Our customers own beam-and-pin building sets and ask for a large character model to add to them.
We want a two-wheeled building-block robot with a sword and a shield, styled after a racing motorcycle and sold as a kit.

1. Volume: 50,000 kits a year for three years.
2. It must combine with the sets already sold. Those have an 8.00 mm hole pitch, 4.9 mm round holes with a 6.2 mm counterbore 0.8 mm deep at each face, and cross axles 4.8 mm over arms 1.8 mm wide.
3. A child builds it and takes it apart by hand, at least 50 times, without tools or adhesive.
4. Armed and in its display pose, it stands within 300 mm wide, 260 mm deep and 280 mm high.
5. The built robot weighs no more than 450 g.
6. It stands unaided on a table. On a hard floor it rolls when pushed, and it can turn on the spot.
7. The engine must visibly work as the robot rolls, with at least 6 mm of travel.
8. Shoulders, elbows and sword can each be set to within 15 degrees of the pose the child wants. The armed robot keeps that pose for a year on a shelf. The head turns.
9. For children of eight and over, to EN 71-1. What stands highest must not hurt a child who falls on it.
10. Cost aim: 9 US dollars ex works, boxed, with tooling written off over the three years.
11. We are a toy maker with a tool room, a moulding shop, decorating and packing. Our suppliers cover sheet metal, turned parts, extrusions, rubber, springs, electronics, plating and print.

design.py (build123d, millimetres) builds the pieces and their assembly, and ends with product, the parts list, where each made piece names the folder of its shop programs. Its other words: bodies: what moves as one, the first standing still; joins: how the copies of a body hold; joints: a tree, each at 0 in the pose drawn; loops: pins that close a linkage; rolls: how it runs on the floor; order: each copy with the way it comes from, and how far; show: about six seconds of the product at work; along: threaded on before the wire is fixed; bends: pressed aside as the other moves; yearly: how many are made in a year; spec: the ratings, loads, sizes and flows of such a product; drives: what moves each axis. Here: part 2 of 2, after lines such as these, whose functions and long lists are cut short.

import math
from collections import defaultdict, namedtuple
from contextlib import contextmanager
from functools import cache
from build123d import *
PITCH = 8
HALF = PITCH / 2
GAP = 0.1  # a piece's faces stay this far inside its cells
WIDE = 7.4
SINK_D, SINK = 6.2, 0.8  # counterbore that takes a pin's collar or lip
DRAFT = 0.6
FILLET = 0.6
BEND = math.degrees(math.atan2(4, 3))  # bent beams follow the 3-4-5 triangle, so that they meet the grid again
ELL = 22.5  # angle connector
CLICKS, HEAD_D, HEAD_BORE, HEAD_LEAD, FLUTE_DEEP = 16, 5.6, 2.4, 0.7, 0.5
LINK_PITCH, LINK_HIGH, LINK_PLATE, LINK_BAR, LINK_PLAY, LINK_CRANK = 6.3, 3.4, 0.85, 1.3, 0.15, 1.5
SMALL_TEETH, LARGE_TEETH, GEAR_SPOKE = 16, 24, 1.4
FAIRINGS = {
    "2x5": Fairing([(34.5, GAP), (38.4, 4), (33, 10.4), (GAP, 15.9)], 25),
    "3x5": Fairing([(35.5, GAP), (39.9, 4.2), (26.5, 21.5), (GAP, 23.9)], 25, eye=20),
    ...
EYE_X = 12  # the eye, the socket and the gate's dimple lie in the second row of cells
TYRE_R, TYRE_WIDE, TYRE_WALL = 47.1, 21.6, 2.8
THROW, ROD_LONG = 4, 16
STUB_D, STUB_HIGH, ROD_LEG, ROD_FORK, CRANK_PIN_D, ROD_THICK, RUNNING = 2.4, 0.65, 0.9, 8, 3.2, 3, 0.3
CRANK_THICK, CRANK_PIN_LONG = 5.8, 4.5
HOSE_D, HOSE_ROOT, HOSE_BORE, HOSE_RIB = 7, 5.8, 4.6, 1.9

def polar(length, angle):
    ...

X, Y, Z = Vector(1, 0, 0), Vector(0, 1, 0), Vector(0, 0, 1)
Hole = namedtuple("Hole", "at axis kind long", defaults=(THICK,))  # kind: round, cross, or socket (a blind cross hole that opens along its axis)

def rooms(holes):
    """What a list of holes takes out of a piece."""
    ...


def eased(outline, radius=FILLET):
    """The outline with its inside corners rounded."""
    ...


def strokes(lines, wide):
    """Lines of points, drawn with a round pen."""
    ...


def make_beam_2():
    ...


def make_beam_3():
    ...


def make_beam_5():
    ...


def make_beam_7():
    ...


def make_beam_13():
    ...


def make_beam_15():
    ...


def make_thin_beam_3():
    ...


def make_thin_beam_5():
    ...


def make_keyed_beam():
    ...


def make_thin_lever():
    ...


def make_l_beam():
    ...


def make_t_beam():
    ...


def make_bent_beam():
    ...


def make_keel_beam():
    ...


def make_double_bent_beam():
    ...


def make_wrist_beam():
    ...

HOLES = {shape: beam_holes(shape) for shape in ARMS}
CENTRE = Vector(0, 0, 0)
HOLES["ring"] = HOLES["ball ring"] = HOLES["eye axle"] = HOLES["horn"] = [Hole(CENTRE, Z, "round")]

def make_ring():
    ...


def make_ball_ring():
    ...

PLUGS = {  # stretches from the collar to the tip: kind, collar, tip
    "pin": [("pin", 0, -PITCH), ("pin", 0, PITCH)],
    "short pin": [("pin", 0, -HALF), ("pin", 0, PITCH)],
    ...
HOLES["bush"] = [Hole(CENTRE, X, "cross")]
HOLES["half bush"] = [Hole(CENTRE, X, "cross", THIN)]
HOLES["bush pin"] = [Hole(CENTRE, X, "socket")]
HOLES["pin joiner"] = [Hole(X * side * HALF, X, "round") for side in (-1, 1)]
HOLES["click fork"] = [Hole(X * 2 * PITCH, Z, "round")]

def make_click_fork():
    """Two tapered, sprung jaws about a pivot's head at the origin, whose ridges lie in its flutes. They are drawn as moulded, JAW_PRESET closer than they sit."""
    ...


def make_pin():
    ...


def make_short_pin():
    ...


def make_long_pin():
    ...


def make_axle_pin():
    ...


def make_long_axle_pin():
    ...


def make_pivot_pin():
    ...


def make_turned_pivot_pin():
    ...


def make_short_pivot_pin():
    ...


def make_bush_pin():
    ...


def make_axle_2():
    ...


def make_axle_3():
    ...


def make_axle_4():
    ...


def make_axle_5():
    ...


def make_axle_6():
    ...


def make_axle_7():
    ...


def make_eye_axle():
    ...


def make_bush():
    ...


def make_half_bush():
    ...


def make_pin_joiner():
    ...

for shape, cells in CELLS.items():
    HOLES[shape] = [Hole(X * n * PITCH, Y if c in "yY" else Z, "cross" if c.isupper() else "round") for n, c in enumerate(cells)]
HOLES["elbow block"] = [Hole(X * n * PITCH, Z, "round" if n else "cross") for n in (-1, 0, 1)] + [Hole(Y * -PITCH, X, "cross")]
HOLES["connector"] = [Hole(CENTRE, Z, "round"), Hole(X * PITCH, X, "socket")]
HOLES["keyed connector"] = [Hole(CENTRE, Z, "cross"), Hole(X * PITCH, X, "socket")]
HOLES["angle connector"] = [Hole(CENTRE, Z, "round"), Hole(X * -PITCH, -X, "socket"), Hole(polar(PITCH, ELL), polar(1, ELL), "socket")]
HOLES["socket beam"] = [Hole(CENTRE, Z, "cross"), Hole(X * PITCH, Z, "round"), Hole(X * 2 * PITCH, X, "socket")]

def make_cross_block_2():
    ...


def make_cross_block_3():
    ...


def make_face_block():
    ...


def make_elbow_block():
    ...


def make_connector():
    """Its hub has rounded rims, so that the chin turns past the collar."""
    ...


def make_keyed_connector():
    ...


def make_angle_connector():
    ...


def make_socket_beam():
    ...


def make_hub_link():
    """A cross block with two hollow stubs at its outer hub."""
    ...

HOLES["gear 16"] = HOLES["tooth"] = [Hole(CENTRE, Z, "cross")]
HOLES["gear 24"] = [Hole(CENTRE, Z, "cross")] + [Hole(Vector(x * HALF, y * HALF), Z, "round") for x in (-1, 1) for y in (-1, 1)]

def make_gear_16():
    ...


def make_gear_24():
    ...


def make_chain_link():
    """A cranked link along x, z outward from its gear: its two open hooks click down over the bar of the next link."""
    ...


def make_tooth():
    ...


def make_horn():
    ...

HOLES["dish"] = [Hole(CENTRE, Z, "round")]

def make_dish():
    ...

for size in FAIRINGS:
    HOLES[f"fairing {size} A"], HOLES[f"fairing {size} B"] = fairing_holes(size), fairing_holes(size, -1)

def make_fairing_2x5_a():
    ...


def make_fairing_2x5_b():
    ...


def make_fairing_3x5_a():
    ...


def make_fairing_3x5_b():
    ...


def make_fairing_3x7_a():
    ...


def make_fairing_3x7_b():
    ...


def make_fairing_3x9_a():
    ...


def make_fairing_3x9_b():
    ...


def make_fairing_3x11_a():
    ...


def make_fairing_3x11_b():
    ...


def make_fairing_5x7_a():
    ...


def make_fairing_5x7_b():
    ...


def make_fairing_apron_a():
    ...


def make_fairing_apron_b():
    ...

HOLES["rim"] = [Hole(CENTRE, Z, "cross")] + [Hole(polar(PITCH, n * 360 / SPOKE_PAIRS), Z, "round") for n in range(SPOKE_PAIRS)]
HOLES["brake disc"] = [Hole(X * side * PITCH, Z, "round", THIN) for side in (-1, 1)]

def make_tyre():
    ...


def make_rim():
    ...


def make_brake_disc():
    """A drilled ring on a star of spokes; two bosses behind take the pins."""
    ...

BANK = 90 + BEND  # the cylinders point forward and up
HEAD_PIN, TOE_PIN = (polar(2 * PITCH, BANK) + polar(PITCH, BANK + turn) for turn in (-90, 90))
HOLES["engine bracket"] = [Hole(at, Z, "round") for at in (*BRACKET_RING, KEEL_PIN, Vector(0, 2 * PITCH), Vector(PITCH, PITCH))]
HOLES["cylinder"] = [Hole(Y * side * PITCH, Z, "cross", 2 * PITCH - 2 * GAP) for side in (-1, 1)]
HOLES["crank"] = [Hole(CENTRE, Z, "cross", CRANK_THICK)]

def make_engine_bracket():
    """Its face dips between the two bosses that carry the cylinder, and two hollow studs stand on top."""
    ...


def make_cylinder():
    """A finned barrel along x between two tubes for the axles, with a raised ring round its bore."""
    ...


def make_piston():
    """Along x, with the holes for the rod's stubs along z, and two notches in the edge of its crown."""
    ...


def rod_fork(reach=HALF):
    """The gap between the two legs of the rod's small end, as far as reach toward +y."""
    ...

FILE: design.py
@cache
def make_con_rod():
    """The small end is forked, and the stub on each leg clicks into the piston."""
    with BuildPart() as piece:
        with BuildSketch(mode=Mode.PRIVATE) as outline:
            add(strokes([(CENTRE, X * ROD_LONG)], STUB_D))
            Circle(CRANK_PIN_D / 2 + 1.3)
            with Locations((ROD_LONG, 0)):
                Circle(STUB_D / 2 + 0.8)
        extrude(eased(outline.sketch), amount=ROD_THICK / 2, both=True, taper=DRAFT)
        with Locations((ROD_LONG, 0)):
            Cylinder(STUB_D / 2, ROD_THICK + 2 * STUB_HIGH)
        Cylinder((CRANK_PIN_D + RUNNING) / 2, ROD_THICK, mode=Mode.SUBTRACT)
        add(rod_fork(), mode=Mode.SUBTRACT)
    return piece.part


@cache
def make_crank():
    """The pin stands on the diagonal, between two arms of the cross hole; its coned tip finds the rod's eye."""
    with BuildPart() as piece:
        with BuildSketch(Plane.XY.offset(CRANK_THICK / 2)):
            Circle(WIDE / 2)
            add(strokes([(CENTRE, polar(THROW, 45))], CRANK_PIN_D + 0.8))
        extrude(amount=-CRANK_THICK, taper=DRAFT)
        with BuildSketch(Plane.XY.offset(CRANK_THICK / 2)):
            with Locations(polar(THROW, 45)):
                Circle(CRANK_PIN_D / 2 + 0.02)
        extrude(amount=CRANK_PIN_LONG - FILLET, taper=DRAFT)
        extrude(piece.faces().sort_by(Axis.Z)[-1], amount=FILLET, taper=45)
        add(rooms(HOLES["crank"]), mode=Mode.SUBTRACT)
    return piece.part


# ---------------------------------------------------------------- where things stand

OUT, BACK, UP = X, Y, Z  # OUT points to the robot's left; its right side is built as the mirror image
IN, FRONT, DOWN = -X, -Y, -Z
LEFT, RIGHT = 1, -1
CRANK_PHASE = {LEFT: -85, RIGHT: -12}  # from top dead centre
CHEST_GEAR_TURN, BELLY_TOOTH_TURN, WAIST_TOOTH_LEAN, WAIST_LINK_LEAN = 27, 15, 35, 15
CROWN_TURN, HORN_LEAN, MIRROR_RISE, HOSE_FALL = 40, 24, 43, 55
CLICK = 360 / CLICKS
SWORD_RISE = CLICK
LEAN = 2.36  # the robot is built upright, and leans back this far about its axles until the rear skid meets the floor
HOSE_WAY = [(39, 3, 114), (40, 7, 104), (38, 25, 91)]  # 2.5 clear of the tyre, of which the wheel's play takes 0.5


def cell(i, j, k):
    """The middle of a cell of the grid; (0, 0, 0) lies on the wheels' axis, between them."""
    return Vector(i * PITCH, j * PITCH, TYRE_R + k * PITCH)


def seen_from_side(angle):
    """A direction that rises from BACK by that angle."""
    return Vector(0, *tuple(polar(1, angle))[:2])


def seen_from_front(angle):
    """A direction that rises from OUT by that angle."""
    return Vector(polar(1, angle).X, 0, polar(1, angle).Y)


def leant(way):
    return way.rotate(Axis.X, -LEAN)


def stood(point):
    """Where a point of the upright robot lies once it stands on the floor."""
    return cell(0, 0, 0) + leant(point - cell(0, 0, 0))


def clicked_in(way):
    """The left forearm hangs half a click inward, because its pivot's flutes lie half a step round."""
    return way.rotate(Axis(CENTRE, FRONT), -CLICK / 2)


def mirrored(v, hand):
    return Vector(v.X * hand, v.Y, v.Z)


HOSE_START, HOSE_END = cell(3, 0, 13) + seen_from_front(-HOSE_FALL) * (HALF + GAP), cell(2.5, 4, 5) + OUT * GAP


def hose(hand):
    """The hose as it hangs between the chest and the hip."""
    fall, plug = seen_from_front(-HOSE_FALL), PITCH
    way = [HOSE_START, HOSE_START + fall * plug, *map(Vector, HOSE_WAY), HOSE_END + OUT * plug, HOSE_END]
    way = [mirrored(point, hand) for point in way]
    with BuildLine() as path:
        Line(way[:2])
        Spline(way[1:-1], tangents=(mirrored(fall, hand), mirrored(IN, hand)))
        Line(way[-2:])
    line = path.wire()
    ribs = round(line.length / HOSE_RIB)
    frames, side = [], BACK
    for n in range(2 * ribs + 1):
        heading = line % (n / (2 * ribs))
        side = (side - heading * side.dot(heading)).normalized()
        frames.append(Plane(line @ (n / (2 * ribs)), x_dir=side, z_dir=heading))
    with BuildPart() as piece:
        add(Solid.make_loft([Wire.make_circle((HOSE_ROOT if n % 2 else HOSE_D) / 2, frame) for n, frame in enumerate(frames)], ruled=True))
        ends = [frames[0].offset(-1), *frames[2:-2:2], frames[-1].offset(1)]
        add(Solid.make_loft([Wire.make_circle(HOSE_BORE / 2, frame) for frame in ends], ruled=True), mode=Mode.SUBTRACT)
    return piece.part


@cache
def make_left_hose():
    return hose(LEFT)


@cache
def make_right_hose():
    return hose(RIGHT)


for shape, hand in (("left hose", LEFT), ("right hose", RIGHT)):
    HOLES[shape] = [Hole(mirrored(end + way * HALF, hand), mirrored(way, hand), "cross") for end, way in ((HOSE_START, seen_from_front(-HOSE_FALL)), (HOSE_END, OUT))]

# ---------------------------------------------------------------- the builder's bench

Copy = namedtuple("Copy", "name holes plugs")
Seat = namedtuple("Seat", "plug hole_of at kind long stretch")
PLACES, SHAPE, COLOUR, BODIES, JOINS = defaultdict(list), {}, {}, defaultdict(list), []


def seats(plug, other):
    """The holes of one copy in which a pin or axle of another sits."""
    for hole in other.holes:
        for stretch in plug.plugs:
            _, collar, tip = stretch
            if math.dist(hole.at, collar) < math.dist(collar, tip) + PITCH:
                way, offset = (Vector(tip) - collar).normalized(), Vector(hole.at) - collar
                along = offset.dot(way)
                inside = min(along + hole.long / 2, math.dist(collar, tip)) - max(along - hole.long / 2, 0)
                if inside > 2 and (offset - way * along).length < GAP and abs(way.dot(Vector(hole.axis))) > 0.999:
                    yield Seat(plug, other, along, hole.kind, hole.long, stretch)


class Bench:
    """Takes the pieces one by one, and notes their places, joins and order."""

    def __init__(self):
        self.hand, self.body = LEFT, "frame"
        self.there, self.steps = [], []

    def hands(self, *hands):
        """Runs what follows for the left side, and again as its mirror image."""
        before = self.hand
        for self.hand in hands or (LEFT, RIGHT):
            yield "left" if self.hand == LEFT else "right"
        self.hand = before

    @contextmanager
    def moving(self, body):
        before, self.body = self.body, body
        yield
        self.body = before

    @contextmanager
    def aside(self, group):
        """A group that is built aside, and then put on as one."""
        there, steps = self.there, self.steps
        self.there, self.steps = [], []
        yield
        built, self.there = self.there, there
        steps.append({"group": group, "steps": self.steps})
        self.steps = steps
        self.enter("@" + group, built)

    def put(self, colour, shape, at, along, across=None, axis=None, **how):
        """A piece with its x along, and its y across or its z on the axis."""
        at, along = mirrored(at, self.hand), mirrored(along, self.hand)
        if across is None and axis is None:
            across = UP if abs(along.Z) < GAP else OUT
        plane = Plane(at, x_dir=along, z_dir=along.cross(mirrored(across, self.hand)) if axis is None else mirrored(axis, self.hand))
        if self.body == "left forearm":
            at = ELBOW + clicked_in(at - ELBOW)
            plane = Plane(at, x_dir=clicked_in(plane.x_dir), z_dir=clicked_in(plane.z_dir))
        piece = f"{colour} {shape}".strip()
        piece = piece[0].upper() + piece[1:]
        SHAPE[piece], COLOUR[piece] = shape, colour
        PLACES[piece].append(Plane(stood(at), x_dir=leant(plane.x_dir), z_dir=leant(plane.z_dir)).location)

        def turned(v):
            return plane.x_dir * v.X + plane.y_dir * v.Y + plane.z_dir * v.Z

        copy = Copy(f"{piece}-{len(PLACES[piece])}",
                    [hole._replace(at=tuple(at + turned(hole.at)), axis=tuple(turned(hole.axis))) for hole in HOLES.get(shape, [])],
                    [(kind, tuple(at + plane.x_dir * a), tuple(at + plane.x_dir * b)) for kind, a, b in PLUGS.get(shape, [])])
        BODIES[self.body].append(copy.name)
        self.enter(copy.name, [copy], **how)
        return copy.name

    def fairing(self, colour, size, at, along, across, face):
        """Takes the hand whose skin looks toward face."""
        return self.put(colour, f"fairing {size} {'A' if along.cross(across).dot(face) * self.hand > 0 else 'B'}", at, along, across)

    def pins(self, colour, shape, i, holes, along=OUT):
        """Pins that lie across the robot at i, in the holes (j, k)."""
        for j, k in holes:
            self.put(colour, shape, cell(i, j, k), along)

    def enter(self, name, new, come=None, travel=0.0, in_place=None):
        """Joins what is new to what is there, and finds the way it slides on."""
        ways = [] if come is None else [mirrored(come, self.hand)]
        for seat in [seat for a in new for b in self.there for seat in (*seats(a, b), *seats(b, a))]:
            kind, collar, tip = seat.stretch
            long, way = math.dist(collar, tip), (Vector(tip) - collar).normalized()
            if kind == "pin":  # the lips catch in the last piece, and a long pin's leaves press in the middle one
                JOINS.append([seat.plug.name, seat.hole_of.name, "snap" if seat.at + seat.long / 2 > long - SINK else "press"])
            elif seat.kind in ("cross", "socket"):  # pinched on two of the axle's four arms, not all round
                JOINS.append([seat.plug.name, seat.hole_of.name, "press"])
            free = long - seat.at
            if SHAPE[seat.plug.name.rpartition("-")[0]][-1].isdigit():  # a plain axle takes pieces from either end
                held = [other.at for copy in (new if seat.plug in new else self.there) for other in seats(seat.plug, copy)]
                if seat.plug in new and not held:
                    held = [other.at for copy in self.there for other in seats(seat.plug, copy)]
                    from_start = sum(held) / len(held) < long / 2 + GAP
                else:
                    from_start = seat.at < sum(held) / len(held)
                way, free = (-way, seat.at) if from_start else (way, free)
            ways.append(-way if seat.plug in new else way)
            travel = max(travel, free + seat.long / 2 + 2)
        step = {"put": [name]}
        if in_place:
            step["in_place"] = in_place
        elif self.there:
            assert ways and all(way.dot(ways[0]) > 0.999 for way in ways), f"{name} can't slide on"
            step.update({"from": [round(v, 5) for v in leant(ways[0])], "travel": round(travel)})
        self.steps.append(step)
        self.there += new


bench = Bench()
put, pins = bench.put, bench.pins
NAMED = {}  # copies that the joints name

# ---------------------------------------------------------------- the building steps


def chained_gear(name, centre, axis, start, teeth):
    """A gear in a ring of links, each of which lies over two teeth and is hooked down onto the one before."""
    count = teeth // 2
    radius = LINK_PITCH / (2 * math.sin(math.pi / count))
    bars = [centre + start.rotate(Axis(CENTRE, axis), n * 360 / count) * radius for n in range(count + 1)]
    with bench.aside(name):
        put("dark grey", f"gear {teeth}", centre, start, axis=axis)
        links = []
        for hook, bar in zip(bars, bars[1:]):
            closing = "wound" if len(links) == count - 1 else None  # the chain is drawn round the gear, and its first hooks are pressed onto the last bar
            outward = ((hook + bar) / 2 - centre).normalized()
            links.append(put("yellow", "chain link", bar, (hook - bar).normalized(), axis=outward, come=outward, travel=PITCH, in_place=closing))
    JOINS.extend([a, b, "snap"] for a, b in zip(links, links[1:] + links[:1]))


def inner_frame():
    """The layer beside the middle ties."""
    put("grey", "engine bracket", cell(1, 0, 0), BACK, UP)
    put("red", "bent beam", cell(1, 4, 0), UP, BACK)
    put("black", "beam 15", cell(1, 2, 3), UP, axis=OUT)
    put("black", "beam 13", cell(1, 4, 5), UP, axis=OUT)
    put("dark grey", "beam 15", cell(1, 5, 3), UP, axis=OUT)
    put("black", "connector", cell(1, 1, 11), WAIST_LINK, axis=OUT)


WAIST_LINK = seen_from_side(-90 - WAIST_LINK_LEAN)
TOE = cell(0, 0, 0) + Vector(0, TOE_PIN.X, TOE_PIN.Y)
KEEL = seen_from_side(-BEND)  # down the keel's slanted arm
KEEL_HOLES = [TOE + DOWN * 2 * PITCH + KEEL * n * PITCH for n in (1, 2, 3)]
BORE_WAY = seen_from_side(BANK)


def core():
    """Three layers of beams from the engine to the neck, pinned together across the robot. Its rear is"""
    put("black", "beam 15", cell(1, 3, 0), UP, axis=OUT)
    pins("blue", "long pin", 0, [(3, 0), (3, 2), (3, 5), (3, 8), (3, 10), (3, 12)], IN)
    put("black", "beam 5", cell(0, 0, 0), BACK, axis=OUT)
    put("black", "beam 7", cell(0, -1, 2), BACK, axis=OUT)
    put("dark grey", "L beam", cell(0, 5, 5), FRONT, UP)
    put("black", "T beam", cell(0, 2, 8), BACK, UP)
    put("dark grey", "L beam", cell(0, 5, 10), FRONT, UP)
    put("red", "double bent beam", cell(0, -1, 3), UP, BACK)
    pins("blue", "long pin", 0, [(0, 0), (1, 0), (4, 0), (0, 2), (1, 2), (4, 2), (2, 5), (5, 5), (5, 6), (2, 7), (2, 9), (4, 8), (4, 10), (5, 11), (2, 12), (1, 11)], IN)
    inner_frame()
    put("blue", "long pin", TOE + DOWN * PITCH, IN)
    pins("blue", "long pin", 0, [(2, 17), (4, 16), (5, 16)], IN)
    put("red", "keel beam", TOE, DOWN, BACK)
    put("black", "cross block 3", cell(0, 1, 17), BACK, axis=OUT)
    put("dark grey", "beam 2", cell(0, 4, 16), BACK, axis=OUT)
    pins("blue", "long pin", 0, [(3, 17)], IN)
    for _ in bench.hands():
        put("black", "beam 3", cell(1, 3, 15), UP, axis=OUT)
    for _ in bench.hands(RIGHT):
        put("black", "beam 15", cell(1, 3, 0), UP, axis=OUT)
        inner_frame()


def apron():
    """Two fairings on the keel, under the engine."""
    for hole in KEEL_HOLES[:2]:
        put("blue", "long pin", hole, IN)
    for side in bench.hands():
        bench.fairing("red", "apron", KEEL_HOLES[2] + KEEL * HALF + OUT * HALF, -KEEL, OUT, FRONT)
        if side == "left":
            put("black", "long pin", KEEL_HOLES[2], IN)
            put("red", "ball ring", KEEL_HOLES[2], seen_from_side(-90 - BEND), axis=OUT)


def crank_of(hand):
    """Where the rod's big and small ends lie, and the way of the axle's arms."""
    phase, axis = CRANK_PHASE[hand], cell(2.5, 0, 0)
    offset = polar(THROW, phase)
    stroke = offset.X + math.sqrt(ROD_LONG**2 - offset.Y**2)
    return axis + seen_from_side(BANK + phase) * THROW, axis + BORE_WAY * stroke, seen_from_side(BANK + phase + 45 * hand)


def engine():
    """Each wheel's axle turns a crank, whose rod works one piston"""
    put("grey", "axle 5", cell(0, -1, 2), OUT, BORE_WAY)
    put("grey", "axle 7", TOE, OUT, BORE_WAY)
    for side in bench.hands():
        big_end, wrist, _ = crank_of(bench.hand)
        with bench.aside(f"{side} cylinder"):
            with bench.moving(f"{side} piston"):
                put("yellow", "piston", wrist, BORE_WAY, axis=OUT * bench.hand)
            with bench.moving(f"{side} rod"):
                put("grey", "con rod", big_end, (wrist - big_end).normalized(), axis=OUT, come=-BORE_WAY, travel=PITCH)
            put("clear", "cylinder", cell(2.5, 0, 0) + BORE_WAY * 2 * PITCH, BORE_WAY, axis=OUT, come=BORE_WAY, travel=3 * PITCH)
        put("black", "eye axle", cell(4, -1, 2), IN, axis=BORE_WAY)


def strut(knee, slant):
    """A strut from the bent beam with that knee, as far as its first joiner. Gives the cells down its line."""

    def down(cells):
        return knee + OUT * PITCH + slant * cells * PITCH

    put("blue", "axle pin", down(1) + IN * HALF, OUT, slant)
    put("black", "pin", down(2) + IN * HALF, OUT)
    put("red", "socket beam", down(1), slant, axis=OUT)
    put("blue", "axle pin", down(3.5), -slant)
    put("grey", "pin joiner", down(4.5), slant, axis=OUT)
    return down


def skids():
    """The mass centre lies 7 behind the axles, so the robot stands on its tyres and the trailing rear bar, which bears 0.3 N. The front bar is
    then 1.2 off the floor, and only catches a forward fall."""
    front, rear = seen_from_side(270 - BEND), seen_from_side(BEND - 90)
    for _ in bench.hands():
        down = strut(cell(2, 3, -1), front)
        put("blue", "long pin", down(6), front)
        put("black", "beam 2", down(6), IN, axis=front)
    put("black", "beam 7", down(7), IN, axis=front)
    for _ in bench.hands():
        down = strut(cell(1, 4, 0), rear)
        put("black", "pin", down(5.5), rear)
        put("grey", "pin joiner", down(6.5), rear, axis=OUT)
        put("black", "pin", down(7.5), rear)
    put("black", "beam 5", down(8), IN, axis=rear)


def hips():
    """The layers that carry the wheels."""
    for _ in bench.hands():
        pins("blue", "long pin", 2, [(3, 1), (3, 3), (2, 4), (3, 4)])
        pins("black", "pin", 1.5, [(5, 4), (4, 6)])
        put("red", "bent beam", cell(2, 3, -1), UP, FRONT)
        put("dark grey", "T beam", cell(2, 0, 4), BACK, UP)
        put("black", "T beam", cell(2, 4, 4), UP, BACK)
        pins("blue", "long pin", 3, [(0, 4), (1, 4)])
        put("black", "L beam", cell(3, 3, 0), UP, FRONT)
        put("dark grey", "L beam", cell(3, 0, 4), BACK, DOWN)
        pins("black", "pin", 3.5, [(2, 0), (3, 0)])
        put("red", "bush pin", cell(4, 0, 3), OUT, UP)
        put("red", "beam 5", cell(4, 0, 4), BACK, axis=OUT)
        pins("blue", "axle pin", 4.5, [(0, 3)], IN)


def waist():
    """Belly, flank and back fairings, with the teeth and links above the belly."""
    pins("blue", "long pin", 0, [(-1, 6), (-1, 7)], IN)
    for side in bench.hands():
        lean, point = seen_from_side(90 + WAIST_TOOTH_LEAN), polar(1, BELLY_TOOTH_TURN)
        put("blue", "axle pin", cell(1.5, 3, 9), OUT, lean)
        put("red", "tooth", cell(2, 3, 9), lean, axis=OUT)
        put("blue", "axle pin", cell(1, 1, 11) + WAIST_LINK * 1.5 * PITCH, -WAIST_LINK)
        put("grey", "cross block 2", cell(1, 1, 11) + WAIST_LINK * 2 * PITCH, OUT, axis=WAIST_LINK)
        pins("blue", "axle pin", 1.5, [(2, 6)])
        pins("black", "pin", 1.5, [(3, 6), (4, 11), (4, 12)])
        with bench.aside(f"{side} flank"):
            bench.fairing("red", "3x9", cell(3, 0.5, 4.5), UP, BACK, OUT)
            put("black", "pin", cell(3, 0.5, 7), BACK)
            bench.fairing("red", "3x5", cell(0.5, -1, 8.5), DOWN, OUT, FRONT)
            put("blue", "axle pin", cell(1, -1, 8.5), UP, point)
            put("red", "tooth", cell(1, -1, 9), point, axis=UP)
        bench.fairing("gold", "2x5", cell(1.5, 4, 13.5), DOWN, OUT, BACK)


def yoke():
    """The layer that carries the chest and the shoulders. Its rear is"""
    for side in bench.hands():
        pins("blue", "axle pin", 1.5, [(3, 13), (3, 14), (3, 16)])
        pins("black", "pin", 1.5, [(2, 13), (5, 14), (4, 17), (5, 17)])
        pins("blue", "long pin", 2, [(2, 14), (2, 16), (4, 15)])
        for k in (13, 14, 16):
            put("black", "socket beam", cell(2, 3, k), FRONT, axis=OUT)
            put("blue", "axle pin", cell(2, 0.5, k), BACK)
        put("black", "L beam", cell(2, 5, 17), DOWN, FRONT)
        NAMED[f"{side} shoulder fork"] = put("black", "click fork", cell(2, 2, 15), BACK, axis=OUT)


def mirrors():
    """The dishes on their stalks. The pins through each stalk's block also take the rear of the shoulder"""
    for _ in bench.hands():
        pins("blue", "long pin", 3, [(5, 15), (5, 16)])
        put("black", "cross block 3", cell(3, 5, 17), DOWN, axis=OUT)
        stalk = seen_from_front(MIRROR_RISE)
        tip = cell(3, 4, 17) + stalk * 4 * PITCH
        put("blue", "axle pin", cell(3, 4.5, 17), BACK)
        put("dark grey", "beam 5", cell(3, 4, 17), stalk, axis=BACK)
        put("grey", "pin", tip + BACK * HALF, BACK)
        put("chrome", "dish", tip + BACK * PITCH, OUT, axis=FRONT)


def chest():
    """The chained gear, the collar, the hoses and the crossed fairings. Their mounts are"""
    put("black", "beam 5", cell(-2, 0, 13), OUT, axis=BACK)
    for _ in bench.hands():
        put("black", "L beam", cell(2, 0, 14), UP, OUT)
    turn = seen_from_front(CHEST_GEAR_TURN)
    put("grey", "axle pin", cell(0, -0.5, 13), FRONT, turn)
    chained_gear("chest gear", cell(0, -1, 13), FRONT, turn, LARGE_TEETH)

    # Each large fairing has its socket and the anchor of its link on the same L beam: the link of two pitches closes a rigid triangle
    socket, anchor = cell(2, -1, 17), cell(3, -1, 14)
    span = anchor - socket
    opening = math.acos((span.length**2 + (4 * PITCH) ** 2 - (2 * PITCH) ** 2) / (2 * span.length * 4 * PITCH))
    fall = math.degrees(math.atan2(span.Z, span.X) + opening)
    along, across = seen_from_front(fall + 90), seen_from_front(fall)
    eye, corner = socket + across * 4 * PITCH, socket + FRONT * 2 * PITCH - along * EYE_X - across * HALF
    wing, drop = seen_from_front(ELL), seen_from_front(ELL - 90)
    with bench.aside("collar"):  # pinned to the L beams at both ends, so that it can't roll
        put("dark grey", "cross block 2", cell(0, -1, 16), UP, axis=BACK)
        pins("grey", "axle 3", 0, [(-1, 17)])
        for _ in bench.hands():
            put("dark grey", "angle connector", socket, OUT, UP)
            put("dark grey", "long axle pin", socket + FRONT * HALF, FRONT, along)
    put("grey", "axle pin", cell(0, -1.5, 16), FRONT)
    put("red", "tooth", cell(0, -2, 16), DOWN, axis=FRONT)
    for side in bench.hands():
        put("blue", "axle pin", cell(3, -0.5, 14), FRONT)
        with bench.aside(f"{side} hose eye"):
            put("black", "thin lever", cell(3, -0.75, 14), DOWN, axis=BACK)
            put("black", "short pin", cell(3, -0.5, 13), BACK)
            put("black", "eye axle", cell(3, 0, 13), seen_from_front(-HOSE_FALL), axis=BACK)
        put("black", "thin beam 3", cell(3, -1.25, 14), (eye - anchor).normalized(), axis=BACK)
        pins("blue", "axle pin", 2.5, [(4, 5)])
        put("", f"{side} hose", CENTRE, OUT * bench.hand, BACK, in_place="threaded")  # bent by hand, and pushed onto an axle at each end
        put("blue", "axle pin", socket + wing * 1.5 * PITCH, -wing, BACK)
        bench.fairing("red", "3x7", socket + wing * 1.5 * PITCH - drop * HALF, wing, drop, FRONT)
        with bench.aside(f"{side} breastplate"):
            bench.fairing("red", "5x7", corner, along, across, FRONT)
            put("black", "short pin", eye + FRONT * HALF, FRONT)
            for y in FAIRINGS["5x7"].lugs:
                put("black", "pin", corner + across * y + BACK * PITCH, along, BACK)
            bench.fairing("red", "2x5", corner + across * 5 * PITCH + BACK * PITCH, -across, -along, FRONT)


NECK = cell(0, 1, 17.5)


def head():
    """Crown, horns, cheeks and chained ears round a black face."""
    NAMED["neck pin"] = put("blue", "axle pin", NECK, DOWN)
    with bench.moving("head"), bench.aside("head"):
        put("red", "beam 3", cell(-1, -1, 21), OUT, axis=UP)
        put("black", "long pin", cell(0, -1, 20), DOWN)
        for k in (20, 19):
            put("black", "face block", cell(0, -1, k), BACK, axis=OUT)
        pins("black", "axle 2", 0, [(0, 19), (2, 19), (2, 20)])
        pins("grey", "axle 6", 0, [(0, 20)])
        for side in bench.hands():
            put("black", "thin beam 5", cell(0.75, 2, 18), UP, axis=OUT)
            if side == "left":
                pins("black", "axle 2", 0, [(2, 18)])
                pins("grey", "axle 5", 0, [(2, 22)])
                put("black", "short pin", cell(0.5, 2, 21), IN)
                NAMED["head block"] = put("black", "cross block 3", cell(0, 2, 18), FRONT, axis=UP)
                put("red", "beam 3", cell(0, 0, 21), BACK, axis=OUT)
                put("black", "keyed connector", cell(0, 2, 22), FRONT, axis=OUT)
                pins("blue", "long pin", 0, [(0, 21)], IN)
        put("blue", "axle pin", cell(0, 0.5, 22), BACK)
        put("black", "pin joiner", cell(0, -0.5, 22), BACK, axis=OUT)
        for side in bench.hands():
            crown = polar(1, CROWN_TURN)
            put("red", "horn", cell(1, 0, 21), seen_from_side(90 - HORN_LEAN), axis=OUT)
            put("red", "tooth", cell(1.5, 2, 22), UP, axis=OUT)
            pins("grey", "half bush", 2.25, [(2, 22)])
            put("blue", "axle pin", cell(1, -1, 21.5), UP, crown)
            put("red", "tooth", cell(1, -1, 22), crown, axis=UP)
            pins("black", "half bush", 0.75, [(0, 19), (0, 20)])
            put("red", "keyed connector", cell(1.5, 0, 20), DOWN, axis=OUT)
            put("red", "eye axle", cell(1.5, 0, 18), UP, axis=BACK)
            put("black", "pin", cell(1.5, -0.5, 18), BACK)
            chained_gear(f"{side} ear", cell(2.5, 0, 20), OUT, UP, SMALL_TEETH)
        with bench.aside("chin"):
            for side in bench.hands():
                put("black", "connector", cell(1.5, -1, 18), IN, axis=BACK)
                if side == "left":
                    pins("black", "axle 2", 0, [(-1, 18)])


SHOULDER, ELBOW, GRIP_AT = cell(4.5, 2, 15), cell(10, 1.5, 14), cell(13.5, 1, 8)


def sword():
    """Two long beams with a tooth at each side of the tip, and a fairing at each side of the guard."""
    along, up = seen_from_side(180 - SWORD_RISE), seen_from_side(90 - SWORD_RISE)

    def at(s, h):
        return GRIP_AT + IN * HALF + along * s * PITCH + up * h * PITCH

    def guard(way):
        put("black", "thin beam 5", at(3, 1.25 * way), along, axis=up)
        put("white", "thin beam 5", at(3, 1.75 * way), along, axis=up)
        for s in (4, 5):
            put("black", "short pin", at(s, 2 * way), up * way)
        bench.fairing("red", "2x5", at(2.5, 2 * way), along, up * way, IN)

    with bench.moving("sword"), bench.aside("sword"):
        put("black", "beam 13", at(6, -0.5), along, axis=up)
        for s in (8, 12, 17):
            put("black", "pin", at(s, 0), up)
        put("black", "beam 13", at(6, 0.5), along, axis=up)
        for s in (7, 18):
            put("grey", "axle 4", at(s, 0), up)
        for way in (1, -1):
            put("red", "tooth", at(18, 1.5 * way), along, axis=up * way)
            put("black", "short pin", at(6, way), -up * way)
        guard(1)
        put("grey", "axle 4", at(3, 0), up)
        put("red", "thin lever", at(4, 0.75), -along, axis=up)
        put("red", "axle 2", at(4, 0), up, along)
        put("red", "cross block 2", at(5, 0), -along, axis=OUT)
        with bench.aside("hilt"):
            put("grey", "keyed connector", at(3, 0), -along, axis=up)
            put("black", "axle 2", at(1.5, 0), along)
            put("grey", "keyed connector", at(0, 0), along, axis=OUT)
        put("red", "thin lever", at(4, -0.75), -along, axis=up)
        guard(-1)
        put("red", "axle pin", at(5, 0) + IN * HALF, IN, along)
        put("dark grey", "gear 16", at(5, 0) + IN * PITCH, along, axis=OUT)


def sword_hand():
    """The sword sits on a short click pivot in the back of the hand"""
    pins("black", "axle 3", 13, [(1, 9)])
    with bench.aside("sword on its pivot"):
        put("dark grey", "elbow block", cell(14, 1, 9), UP, FRONT)
        with bench.moving("sword"):
            NAMED["grip pin"] = put("black", "short pivot pin", cell(14.5, 1, 8), IN, seen_from_side(180 - SWORD_RISE))
        sword()
        pins("black", "pin", 14.5, [(1, 10)])
        NAMED["grip fork"] = put("black", "click fork", cell(15, 1, 8), UP, axis=OUT)
    with bench.aside("fingers"):
        put("black", "keyed beam", cell(12, 1, 9), BACK, axis=OUT)
        pins("blue", "axle 2", 12.5, [(2, 9)])
        put("red", "keyed beam", cell(13, 2, 9), DOWN, axis=OUT)
        with bench.aside("lower fingers"):
            put("red", "long pin", cell(12, 2, 8), BACK)
            put("red", "eye axle", cell(12, 2, 8), OUT, axis=BACK)
            for j in (1, 3):
                put("black", "ring", cell(12, j, 8), UP, axis=BACK)


def shield():
    """Four fairings, pinned base to base and edge to edge. Their mount is"""
    middle = cell(13, -3, 10.5)
    pins("grey", "axle 4", 13, [(1, 9)])
    for way in (1, -1):
        pins("grey", "half bush", 13 + 0.75 * way, [(1, 9)])
        put("black", "socket beam", cell(13 + 1.5 * way, 1, 9), FRONT, axis=OUT)
        put("red", "axle 2", cell(13 + 1.5 * way, -1.5, 9), BACK)

    def half(across):
        bench.fairing("red", "3x11", middle, DOWN, across, FRONT)
        put("black", "pin", middle + across * HALF, UP)
        bench.fairing("red", "3x7", middle, UP, across, FRONT)

    with bench.aside("shield"):
        half(IN)
        for x in FAIRINGS["3x7"].side_holes:
            for way in (UP, DOWN):
                put("black", "pin", middle + way * x, OUT)
        with bench.aside("outer half of the shield"):
            half(OUT)


def upper_arm(side):
    """From the block on the shoulder's pivot to the two eyes of the elbow, with its pivot and fork."""
    put("red", "cross block 3", cell(5, 2, 15), DOWN, axis=BACK)
    put("black", "long pin", cell(5, 2, 14), FRONT)
    put("black", "pin", cell(5, 2.5, 13), BACK)
    put("black", "T beam", cell(5, 3, 14), OUT, UP)
    put("black", "pin", cell(6, 2.5, 14), BACK)
    put("black", "long pin", cell(7, 2, 14), FRONT)
    put("dark grey", "beam 5", cell(6, 2, 14), OUT, axis=BACK)
    put("grey", "hub link", cell(5, 1, 14), OUT, axis=BACK)
    put("black", "pin", cell(6, 1, 13.5), UP)
    put("dark grey", "beam 2", cell(5, 1, 13), OUT, axis=UP)
    put("grey", "long pin", cell(8, 3, 14), BACK)
    put("black", "pin", cell(9, 2.5, 14), BACK)
    put("dark grey", "beam 3", cell(8, 3, 14), OUT, axis=BACK)  # the elbow's second eye
    with bench.moving(f"{side} forearm"):
        colour, shape = ("white", "turned pivot pin") if side == "left" else ("black", "pivot pin")  # brings the left elbow's stops near a click
        NAMED[f"{side} elbow pin"] = put(colour, shape, cell(10, 3.5, 14), FRONT, OUT)
    NAMED[f"{side} elbow fork"] = put("black", "click fork", cell(10, 4, 14), IN, axis=BACK)


def arms():
    """Shoulder and elbow each turn on a click pivot in two eyes. The shoulder's eyes go onto five long pins."""
    for side in bench.hands():
        with bench.aside(f"{side} shoulder"):
            put("dark grey", "T beam", cell(3, 2, 15), BACK, UP)
            pins("black", "pin", 3.5, [(3, 15)])
            put("dark grey", "L beam", cell(4, 5, 15), FRONT, UP)
            with bench.moving(f"{side} upper arm"):
                NAMED[f"{side} shoulder pin"] = put("red", "pivot pin", cell(2.5, 2, 15), OUT, BACK)
                with bench.aside(f"{side} upper arm"):
                    upper_arm(side)
        with bench.moving(f"{side} forearm"), bench.aside(f"{side} forearm"):
            put("white", "elbow block", cell(10, 1, 14), OUT, UP)
            pins("black", "axle 3", 10, [(1, 13)])
            pins("black", "bush", 9, [(1, 13)])
            put("white", "angle connector", cell(12, 1, 13), OUT, DOWN)
            for i, k in ((11, 14), (12, 13)):
                put("grey", "pin", cell(i, 1.5, k), BACK)
            put("dark grey", "wrist beam", cell(11, 2, 14), OUT, DOWN)
            put("blue", "long pin", cell(13, 2, 11), BACK)
            put("grey", "long pin", cell(13, 2, 10), BACK)
            put("red", "cross block 3", cell(13, 1, 9), UP, axis=BACK)
            put("red", "beam 3", cell(13, 3, 10), UP, axis=BACK)
        with bench.moving(f"{side} forearm"):
            put("grey", "gear 16", cell(10, 0, 14), OUT, axis=BACK)
            if side == "left":
                shield()
            else:
                sword_hand()


def wheels():
    """Each wheel is built up with its cross axle, two bearing beams and its crank. These go onto the hip's pins as one, and the crank's pin
    slips into the rod."""
    for side in bench.hands():
        arms = crank_of(bench.hand)[2]
        with bench.aside(f"{side} wheel"):
            with bench.moving(f"{side} wheel"):
                rim = put("black", "rim", cell(6, 0, 0), arms, axis=OUT)
                NAMED[f"{side} tyre"] = put("black", "tyre", cell(6, 0, 0), arms, axis=OUT * bench.hand, in_place="opened")  # stretched over the rim, and drawn as moulded
                JOINS.append([NAMED[f"{side} tyre"], rim, "press"])
                put("black", "axle 4", cell(4.75, 0, 0), OUT, arms)
                for way in (1, -1):
                    put("black", "short pin", cell(6.5, 0, 0) + arms * way * PITCH, IN)
                put("silver", "brake disc", cell(6.75, 0, 0), arms, axis=OUT)
            put("black", "beam 5", cell(5, 0, -1), UP, axis=OUT)
            pins("black", "pin", 4.5, [(0, 1)])
            put("black", "L beam", cell(4, 0, 0), BACK, UP)
            with bench.moving(f"{side} wheel"):
                put("yellow", "crank", cell(3.5, 0, 0) + IN * (GAP + CRANK_THICK / 2), arms, axis=IN)


for stage in (core, apron, engine, hips, skids, yoke, waist, mirrors, chest, head, wheels, arms):
    stage()

if __name__ == "__main__":
    assembly = Compound(children=[
        *[place * make_beam_15() for place in PLACES["Black beam 15"]],  # Black beam 15
        *[place * make_long_pin() for place in PLACES["Blue long pin"]],  # Blue long pin
        *[place * make_beam_5() for place in PLACES["Black beam 5"]],  # Black beam 5
        *[place * make_beam_7() for place in PLACES["Black beam 7"]],  # Black beam 7
        *[place * make_l_beam() for place in PLACES["Dark grey L beam"]],  # Dark grey L beam
        *[place * make_t_beam() for place in PLACES["Black T beam"]],  # Black T beam
        *[place * make_double_bent_beam() for place in PLACES["Red double bent beam"]],  # Red double bent beam
        *[place * make_engine_bracket() for place in PLACES["Grey engine bracket"]],  # Grey engine bracket
        *[place * make_bent_beam() for place in PLACES["Red bent beam"]],  # Red bent beam
        *[place * make_beam_13() for place in PLACES["Black beam 13"]],  # Black beam 13
        *[place * make_beam_15() for place in PLACES["Dark grey beam 15"]],  # Dark grey beam 15
        *[place * make_connector() for place in PLACES["Black connector"]],  # Black connector
        *[place * make_keel_beam() for place in PLACES["Red keel beam"]],  # Red keel beam
        *[place * make_cross_block_3() for place in PLACES["Black cross block 3"]],  # Black cross block 3
        *[place * make_beam_2() for place in PLACES["Dark grey beam 2"]],  # Dark grey beam 2
        *[place * make_beam_3() for place in PLACES["Black beam 3"]],  # Black beam 3
        *[place * make_fairing_apron_b() for place in PLACES["Red fairing apron B"]],  # Red fairing apron B
        *[place * make_long_pin() for place in PLACES["Black long pin"]],  # Black long pin
        *[place * make_ball_ring() for place in PLACES["Red ball ring"]],  # Red ball ring
        *[place * make_fairing_apron_a() for place in PLACES["Red fairing apron A"]],  # Red fairing apron A
        *[place * make_axle_5() for place in PLACES["Grey axle 5"]],  # Grey axle 5
        *[place * make_axle_7() for place in PLACES["Grey axle 7"]],  # Grey axle 7
        *[place * make_piston() for place in PLACES["Yellow piston"]],  # Yellow piston
        *[place * make_con_rod() for place in PLACES["Grey con rod"]],  # Grey con rod
        *[place * make_cylinder() for place in PLACES["Clear cylinder"]],  # Clear cylinder
        *[place * make_eye_axle() for place in PLACES["Black eye axle"]],  # Black eye axle
        *[place * make_pin() for place in PLACES["Black pin"]],  # Black pin
        *[place * make_t_beam() for place in PLACES["Dark grey T beam"]],  # Dark grey T beam
        *[place * make_l_beam() for place in PLACES["Black L beam"]],  # Black L beam
        *[place * make_bush_pin() for place in PLACES["Red bush pin"]],  # Red bush pin
        *[place * make_beam_5() for place in PLACES["Red beam 5"]],  # Red beam 5
        *[place * make_axle_pin() for place in PLACES["Blue axle pin"]],  # Blue axle pin
        *[place * make_socket_beam() for place in PLACES["Red socket beam"]],  # Red socket beam
        *[place * make_pin_joiner() for place in PLACES["Grey pin joiner"]],  # Grey pin joiner
        *[place * make_beam_2() for place in PLACES["Black beam 2"]],  # Black beam 2
        *[place * make_socket_beam() for place in PLACES["Black socket beam"]],  # Black socket beam
        *[place * make_click_fork() for place in PLACES["Black click fork"]],  # Black click fork
        *[place * make_tooth() for place in PLACES["Red tooth"]],  # Red tooth
        *[place * make_cross_block_2() for place in PLACES["Grey cross block 2"]],  # Grey cross block 2
        *[place * make_fairing_3x9_b() for place in PLACES["Red fairing 3x9 B"]],  # Red fairing 3x9 B

        *[place * make_fairing_3x5_a() for place in PLACES["Red fairing 3x5 A"]],  # Red fairing 3x5 A
        *[place * make_fairing_2x5_b() for place in PLACES["Gold fairing 2x5 B"]],  # Gold fairing 2x5 B
        *[place * make_fairing_3x9_a() for place in PLACES["Red fairing 3x9 A"]],  # Red fairing 3x9 A
        *[place * make_fairing_3x5_b() for place in PLACES["Red fairing 3x5 B"]],  # Red fairing 3x5 B
        *[place * make_fairing_2x5_a() for place in PLACES["Gold fairing 2x5 A"]],  # Gold fairing 2x5 A
        *[place * make_beam_5() for place in PLACES["Dark grey beam 5"]],  # Dark grey beam 5
        *[place * make_pin() for place in PLACES["Grey pin"]],  # Grey pin
        *[place * make_dish() for place in PLACES["Chrome dish"]],  # Chrome dish
        *[place * make_axle_pin() for place in PLACES["Grey axle pin"]],  # Grey axle pin
        *[place * make_gear_24() for place in PLACES["Dark grey gear 24"]],  # Dark grey gear 24
        *[place * make_chain_link() for place in PLACES["Yellow chain link"]],  # Yellow chain link
        *[place * make_cross_block_2() for place in PLACES["Dark grey cross block 2"]],  # Dark grey cross block 2
        *[place * make_axle_3() for place in PLACES["Grey axle 3"]],  # Grey axle 3
        *[place * make_angle_connector() for place in PLACES["Dark grey angle connector"]],  # Dark grey angle connector
        *[place * make_long_axle_pin() for place in PLACES["Dark grey long axle pin"]],  # Dark grey long axle pin
        *[place * make_thin_lever() for place in PLACES["Black thin lever"]],  # Black thin lever
        *[place * make_short_pin() for place in PLACES["Black short pin"]],  # Black short pin
        *[place * make_thin_beam_3() for place in PLACES["Black thin beam 3"]],  # Black thin beam 3
        *[place * make_left_hose() for place in PLACES["Left hose"]],  # Left hose
        *[place * make_fairing_3x7_b() for place in PLACES["Red fairing 3x7 B"]],  # Red fairing 3x7 B
        *[place * make_fairing_5x7_b() for place in PLACES["Red fairing 5x7 B"]],  # Red fairing 5x7 B
        *[place * make_fairing_2x5_a() for place in PLACES["Red fairing 2x5 A"]],  # Red fairing 2x5 A
        *[place * make_right_hose() for place in PLACES["Right hose"]],  # Right hose
        *[place * make_fairing_3x7_a() for place in PLACES["Red fairing 3x7 A"]],  # Red fairing 3x7 A
        *[place * make_fairing_5x7_a() for place in PLACES["Red fairing 5x7 A"]],  # Red fairing 5x7 A
        *[place * make_fairing_2x5_b() for place in PLACES["Red fairing 2x5 B"]],  # Red fairing 2x5 B
        *[place * make_beam_3() for place in PLACES["Red beam 3"]],  # Red beam 3
        *[place * make_face_block() for place in PLACES["Black face block"]],  # Black face block
        *[place * make_axle_2() for place in PLACES["Black axle 2"]],  # Black axle 2
        *[place * make_axle_6() for place in PLACES["Grey axle 6"]],  # Grey axle 6
        *[place * make_thin_beam_5() for place in PLACES["Black thin beam 5"]],  # Black thin beam 5
        *[place * make_keyed_connector() for place in PLACES["Black keyed connector"]],  # Black keyed connector
        *[place * make_pin_joiner() for place in PLACES["Black pin joiner"]],  # Black pin joiner
        *[place * make_horn() for place in PLACES["Red horn"]],  # Red horn
        *[place * make_half_bush() for place in PLACES["Grey half bush"]],  # Grey half bush
        *[place * make_half_bush() for place in PLACES["Black half bush"]],  # Black half bush
        *[place * make_keyed_connector() for place in PLACES["Red keyed connector"]],  # Red keyed connector
        *[place * make_eye_axle() for place in PLACES["Red eye axle"]],  # Red eye axle
        *[place * make_gear_16() for place in PLACES["Dark grey gear 16"]],  # Dark grey gear 16
        *[place * make_rim() for place in PLACES["Black rim"]],  # Black rim
        *[place * make_tyre() for place in PLACES["Black tyre"]],  # Black tyre
        *[place * make_axle_4() for place in PLACES["Black axle 4"]],  # Black axle 4
        *[place * make_brake_disc() for place in PLACES["Silver brake disc"]],  # Silver brake disc
        *[place * make_crank() for place in PLACES["Yellow crank"]],  # Yellow crank
        *[place * make_pivot_pin() for place in PLACES["Red pivot pin"]],  # Red pivot pin
        *[place * make_cross_block_3() for place in PLACES["Red cross block 3"]],  # Red cross block 3
        *[place * make_hub_link() for place in PLACES["Grey hub link"]],  # Grey hub link
        *[place * make_long_pin() for place in PLACES["Grey long pin"]],  # Grey long pin
        *[place * make_beam_3() for place in PLACES["Dark grey beam 3"]],  # Dark grey beam 3
        *[place * make_turned_pivot_pin() for place in PLACES["White turned pivot pin"]],  # White turned pivot pin
        *[place * make_elbow_block() for place in PLACES["White elbow block"]],  # White elbow block
        *[place * make_axle_3() for place in PLACES["Black axle 3"]],  # Black axle 3
        *[place * make_bush() for place in PLACES["Black bush"]],  # Black bush
        *[place * make_angle_connector() for place in PLACES["White angle connector"]],  # White angle connector
        *[place * make_wrist_beam() for place in PLACES["Dark grey wrist beam"]],  # Dark grey wrist beam
        *[place * make_gear_16() for place in PLACES["Grey gear 16"]],  # Grey gear 16
        *[place * make_axle_4() for place in PLACES["Grey axle 4"]],  # Grey axle 4
        *[place * make_axle_2() for place in PLACES["Red axle 2"]],  # Red axle 2
        *[place * make_fairing_3x11_b() for place in PLACES["Red fairing 3x11 B"]],  # Red fairing 3x11 B
        *[place * make_fairing_3x11_a() for place in PLACES["Red fairing 3x11 A"]],  # Red fairing 3x11 A
        *[place * make_pivot_pin() for place in PLACES["Black pivot pin"]],  # Black pivot pin
        *[place * make_elbow_block() for place in PLACES["Dark grey elbow block"]],  # Dark grey elbow block
        *[place * make_short_pivot_pin() for place in PLACES["Black short pivot pin"]],  # Black short pivot pin
        *[place * make_thin_beam_5() for place in PLACES["White thin beam 5"]],  # White thin beam 5
        *[place * make_thin_lever() for place in PLACES["Red thin lever"]],  # Red thin lever
        *[place * make_cross_block_2() for place in PLACES["Red cross block 2"]],  # Red cross block 2
        *[place * make_keyed_connector() for place in PLACES["Grey keyed connector"]],  # Grey keyed connector
        *[place * make_axle_pin() for place in PLACES["Red axle pin"]],  # Red axle pin
        *[place * make_keyed_beam() for place in PLACES["Black keyed beam"]],  # Black keyed beam
        *[place * make_axle_2() for place in PLACES["Blue axle 2"]],  # Blue axle 2
        *[place * make_keyed_beam() for place in PLACES["Red keyed beam"]],  # Red keyed beam
        *[place * make_long_pin() for place in PLACES["Red long pin"]],  # Red long pin
        *[place * make_ring() for place in PLACES["Black ring"]],  # Black ring
    ])

# ---------------------------------------------------------------- the product

FINISH = {"red": "#d8121f plastic", "black": "#26282c plastic", "dark grey": "#55595f plastic", "grey": "#b2b4b8 plastic", "white": "#f0f0f0 plastic", "blue": "#1673d1 plastic",
          "yellow": "#e6c61e plastic", "gold": "#a8842c plastic", "clear": "clear", "chrome": "chrome", "silver": "silver paint"}
SPRINGY = ("pin", "axle", "gear", "chain", "con rod")  # what snaps, grips or runs is acetal


def described(piece):
    shape = SHAPE[piece]
    if shape.endswith("hose"):
        return {"bought": "soft corrugated tube 7 x 4.6, cut to length", "material": "TPE", "finish": "#3a3c40 plastic", "grams": 2}
    springy = any(word in shape for word in SPRINGY) and shape != "pin joiner"
    material = {"tyre": "TPE", "horn": "TPU", "tooth": "TPU"}.get(shape, "acetal (POM)" if springy else "ABS")  # horns and teeth are to bend aside under a knock
    entry = {"folder": shape.lower().replace(" ", "_"), "material": material, "finish": "black rubber" if shape == "tyre" else FINISH[COLOUR[piece]]}
    if shape in ("click fork", "con rod", "tooth") or any(kind == "pin" for kind, _, _ in PLUGS.get(shape, [])):
        entry["flexible"] = True
    return entry


def hinge(name, on, moves, at, axis, **more):
    return {"name": name, "type": "hinge", "on": on, "moves": moves, "at": stood(at), "axis": leant(axis), **more}


# Each range ends where the limb meets a neighbouring piece, and the head turns all round
RANGES = {"left shoulder": [-180.5, 58.5], "right shoulder": [-180.5, 58.5], "left elbow": [-8.25, 116.75], "right elbow": [-69, 112.5], "sword grip": [-135, 2.5]}
# Each limb stays where it is set by the click of its fork, and the head by the friction of its pin
joints = [hinge("neck", "frame", "head", NECK, UP, holds_by=[NAMED["neck pin"], NAMED["head block"]])]
loops = []
for side, hand in (("left", LEFT), ("right", RIGHT)):
    big_end, wrist, _ = (mirrored(v, hand) for v in crank_of(hand))
    joints += [
        hinge(f"{side} shoulder", "frame", f"{side} upper arm", mirrored(SHOULDER, hand), -X, range=RANGES[f"{side} shoulder"], holds_by=[NAMED[f"{side} shoulder fork"], NAMED[f"{side} shoulder pin"]]),
        hinge(f"{side} elbow", f"{side} upper arm", f"{side} forearm", mirrored(ELBOW, hand), FRONT * hand, range=RANGES[f"{side} elbow"], holds_by=[NAMED[f"{side} elbow fork"], NAMED[f"{side} elbow pin"]]),
        hinge(f"{side} wheel", "frame", f"{side} wheel", cell(4.5 * hand, 0, 0), X),
        hinge(f"{side} big end", f"{side} wheel", f"{side} rod", big_end, X),
        {"name": f"{side} piston", "type": "slide", "on": "frame", "moves": f"{side} piston", "at": stood(wrist), "axis": leant(BORE_WAY)},
    ]
    loops.append({"between": [f"{side} rod", f"{side} piston"], "at": stood(wrist), "axis": X})
# The sword clears the floor to -60 degrees; for the rest of its swing the robot is picked up
joints.append(hinge("sword grip", "right forearm", "sword", mirrored(GRIP_AT, RIGHT), -X, range=RANGES["sword grip"], lifted=True, holds_by=[NAMED["grip fork"], NAMED["grip pin"]]))

product = {
    "name": "Two-wheeled building-block robot with sword and shield",
    "yearly": 50000,
    "pieces": {piece: described(piece) for piece in PLACES},
    "bodies": dict(BODIES),
    "joins": JOINS,
    "joints": joints,
    "loops": loops,
    "bends": [joint["holds_by"] for joint in joints if "range" in joint],  # each fork's jaws ride over the flutes
    "drives": [],  # the kit has no motor: a hand poses and pushes it
    "rolls": {"along": FRONT, "wheels": [[f"{side} wheel", NAMED[f"{side} tyre"]] for side in ("left", "right")]},  # the rear skid trails
    "order": bench.steps,
    "show": [
        {"move": {"roll": 300, "neck": -25}, "seconds": 2},
        {"move": {"right shoulder": 2 * CLICK, "right elbow": CLICK, "left elbow": 3 * CLICK, "neck": 25}, "seconds": 1.2},
        {"move": {"right shoulder": 0, "sword grip": -2 * CLICK, "left shoulder": 2 * CLICK, "left elbow": 0}, "seconds": 0.8},
        {"move": {"roll": 0, "right shoulder": 0, "sword grip": 0, "right elbow": 0, "left shoulder": 0, "neck": 0}, "seconds": 2},
    ],
    "spec": {"size": [None, None, 250], "grams": 380},
}
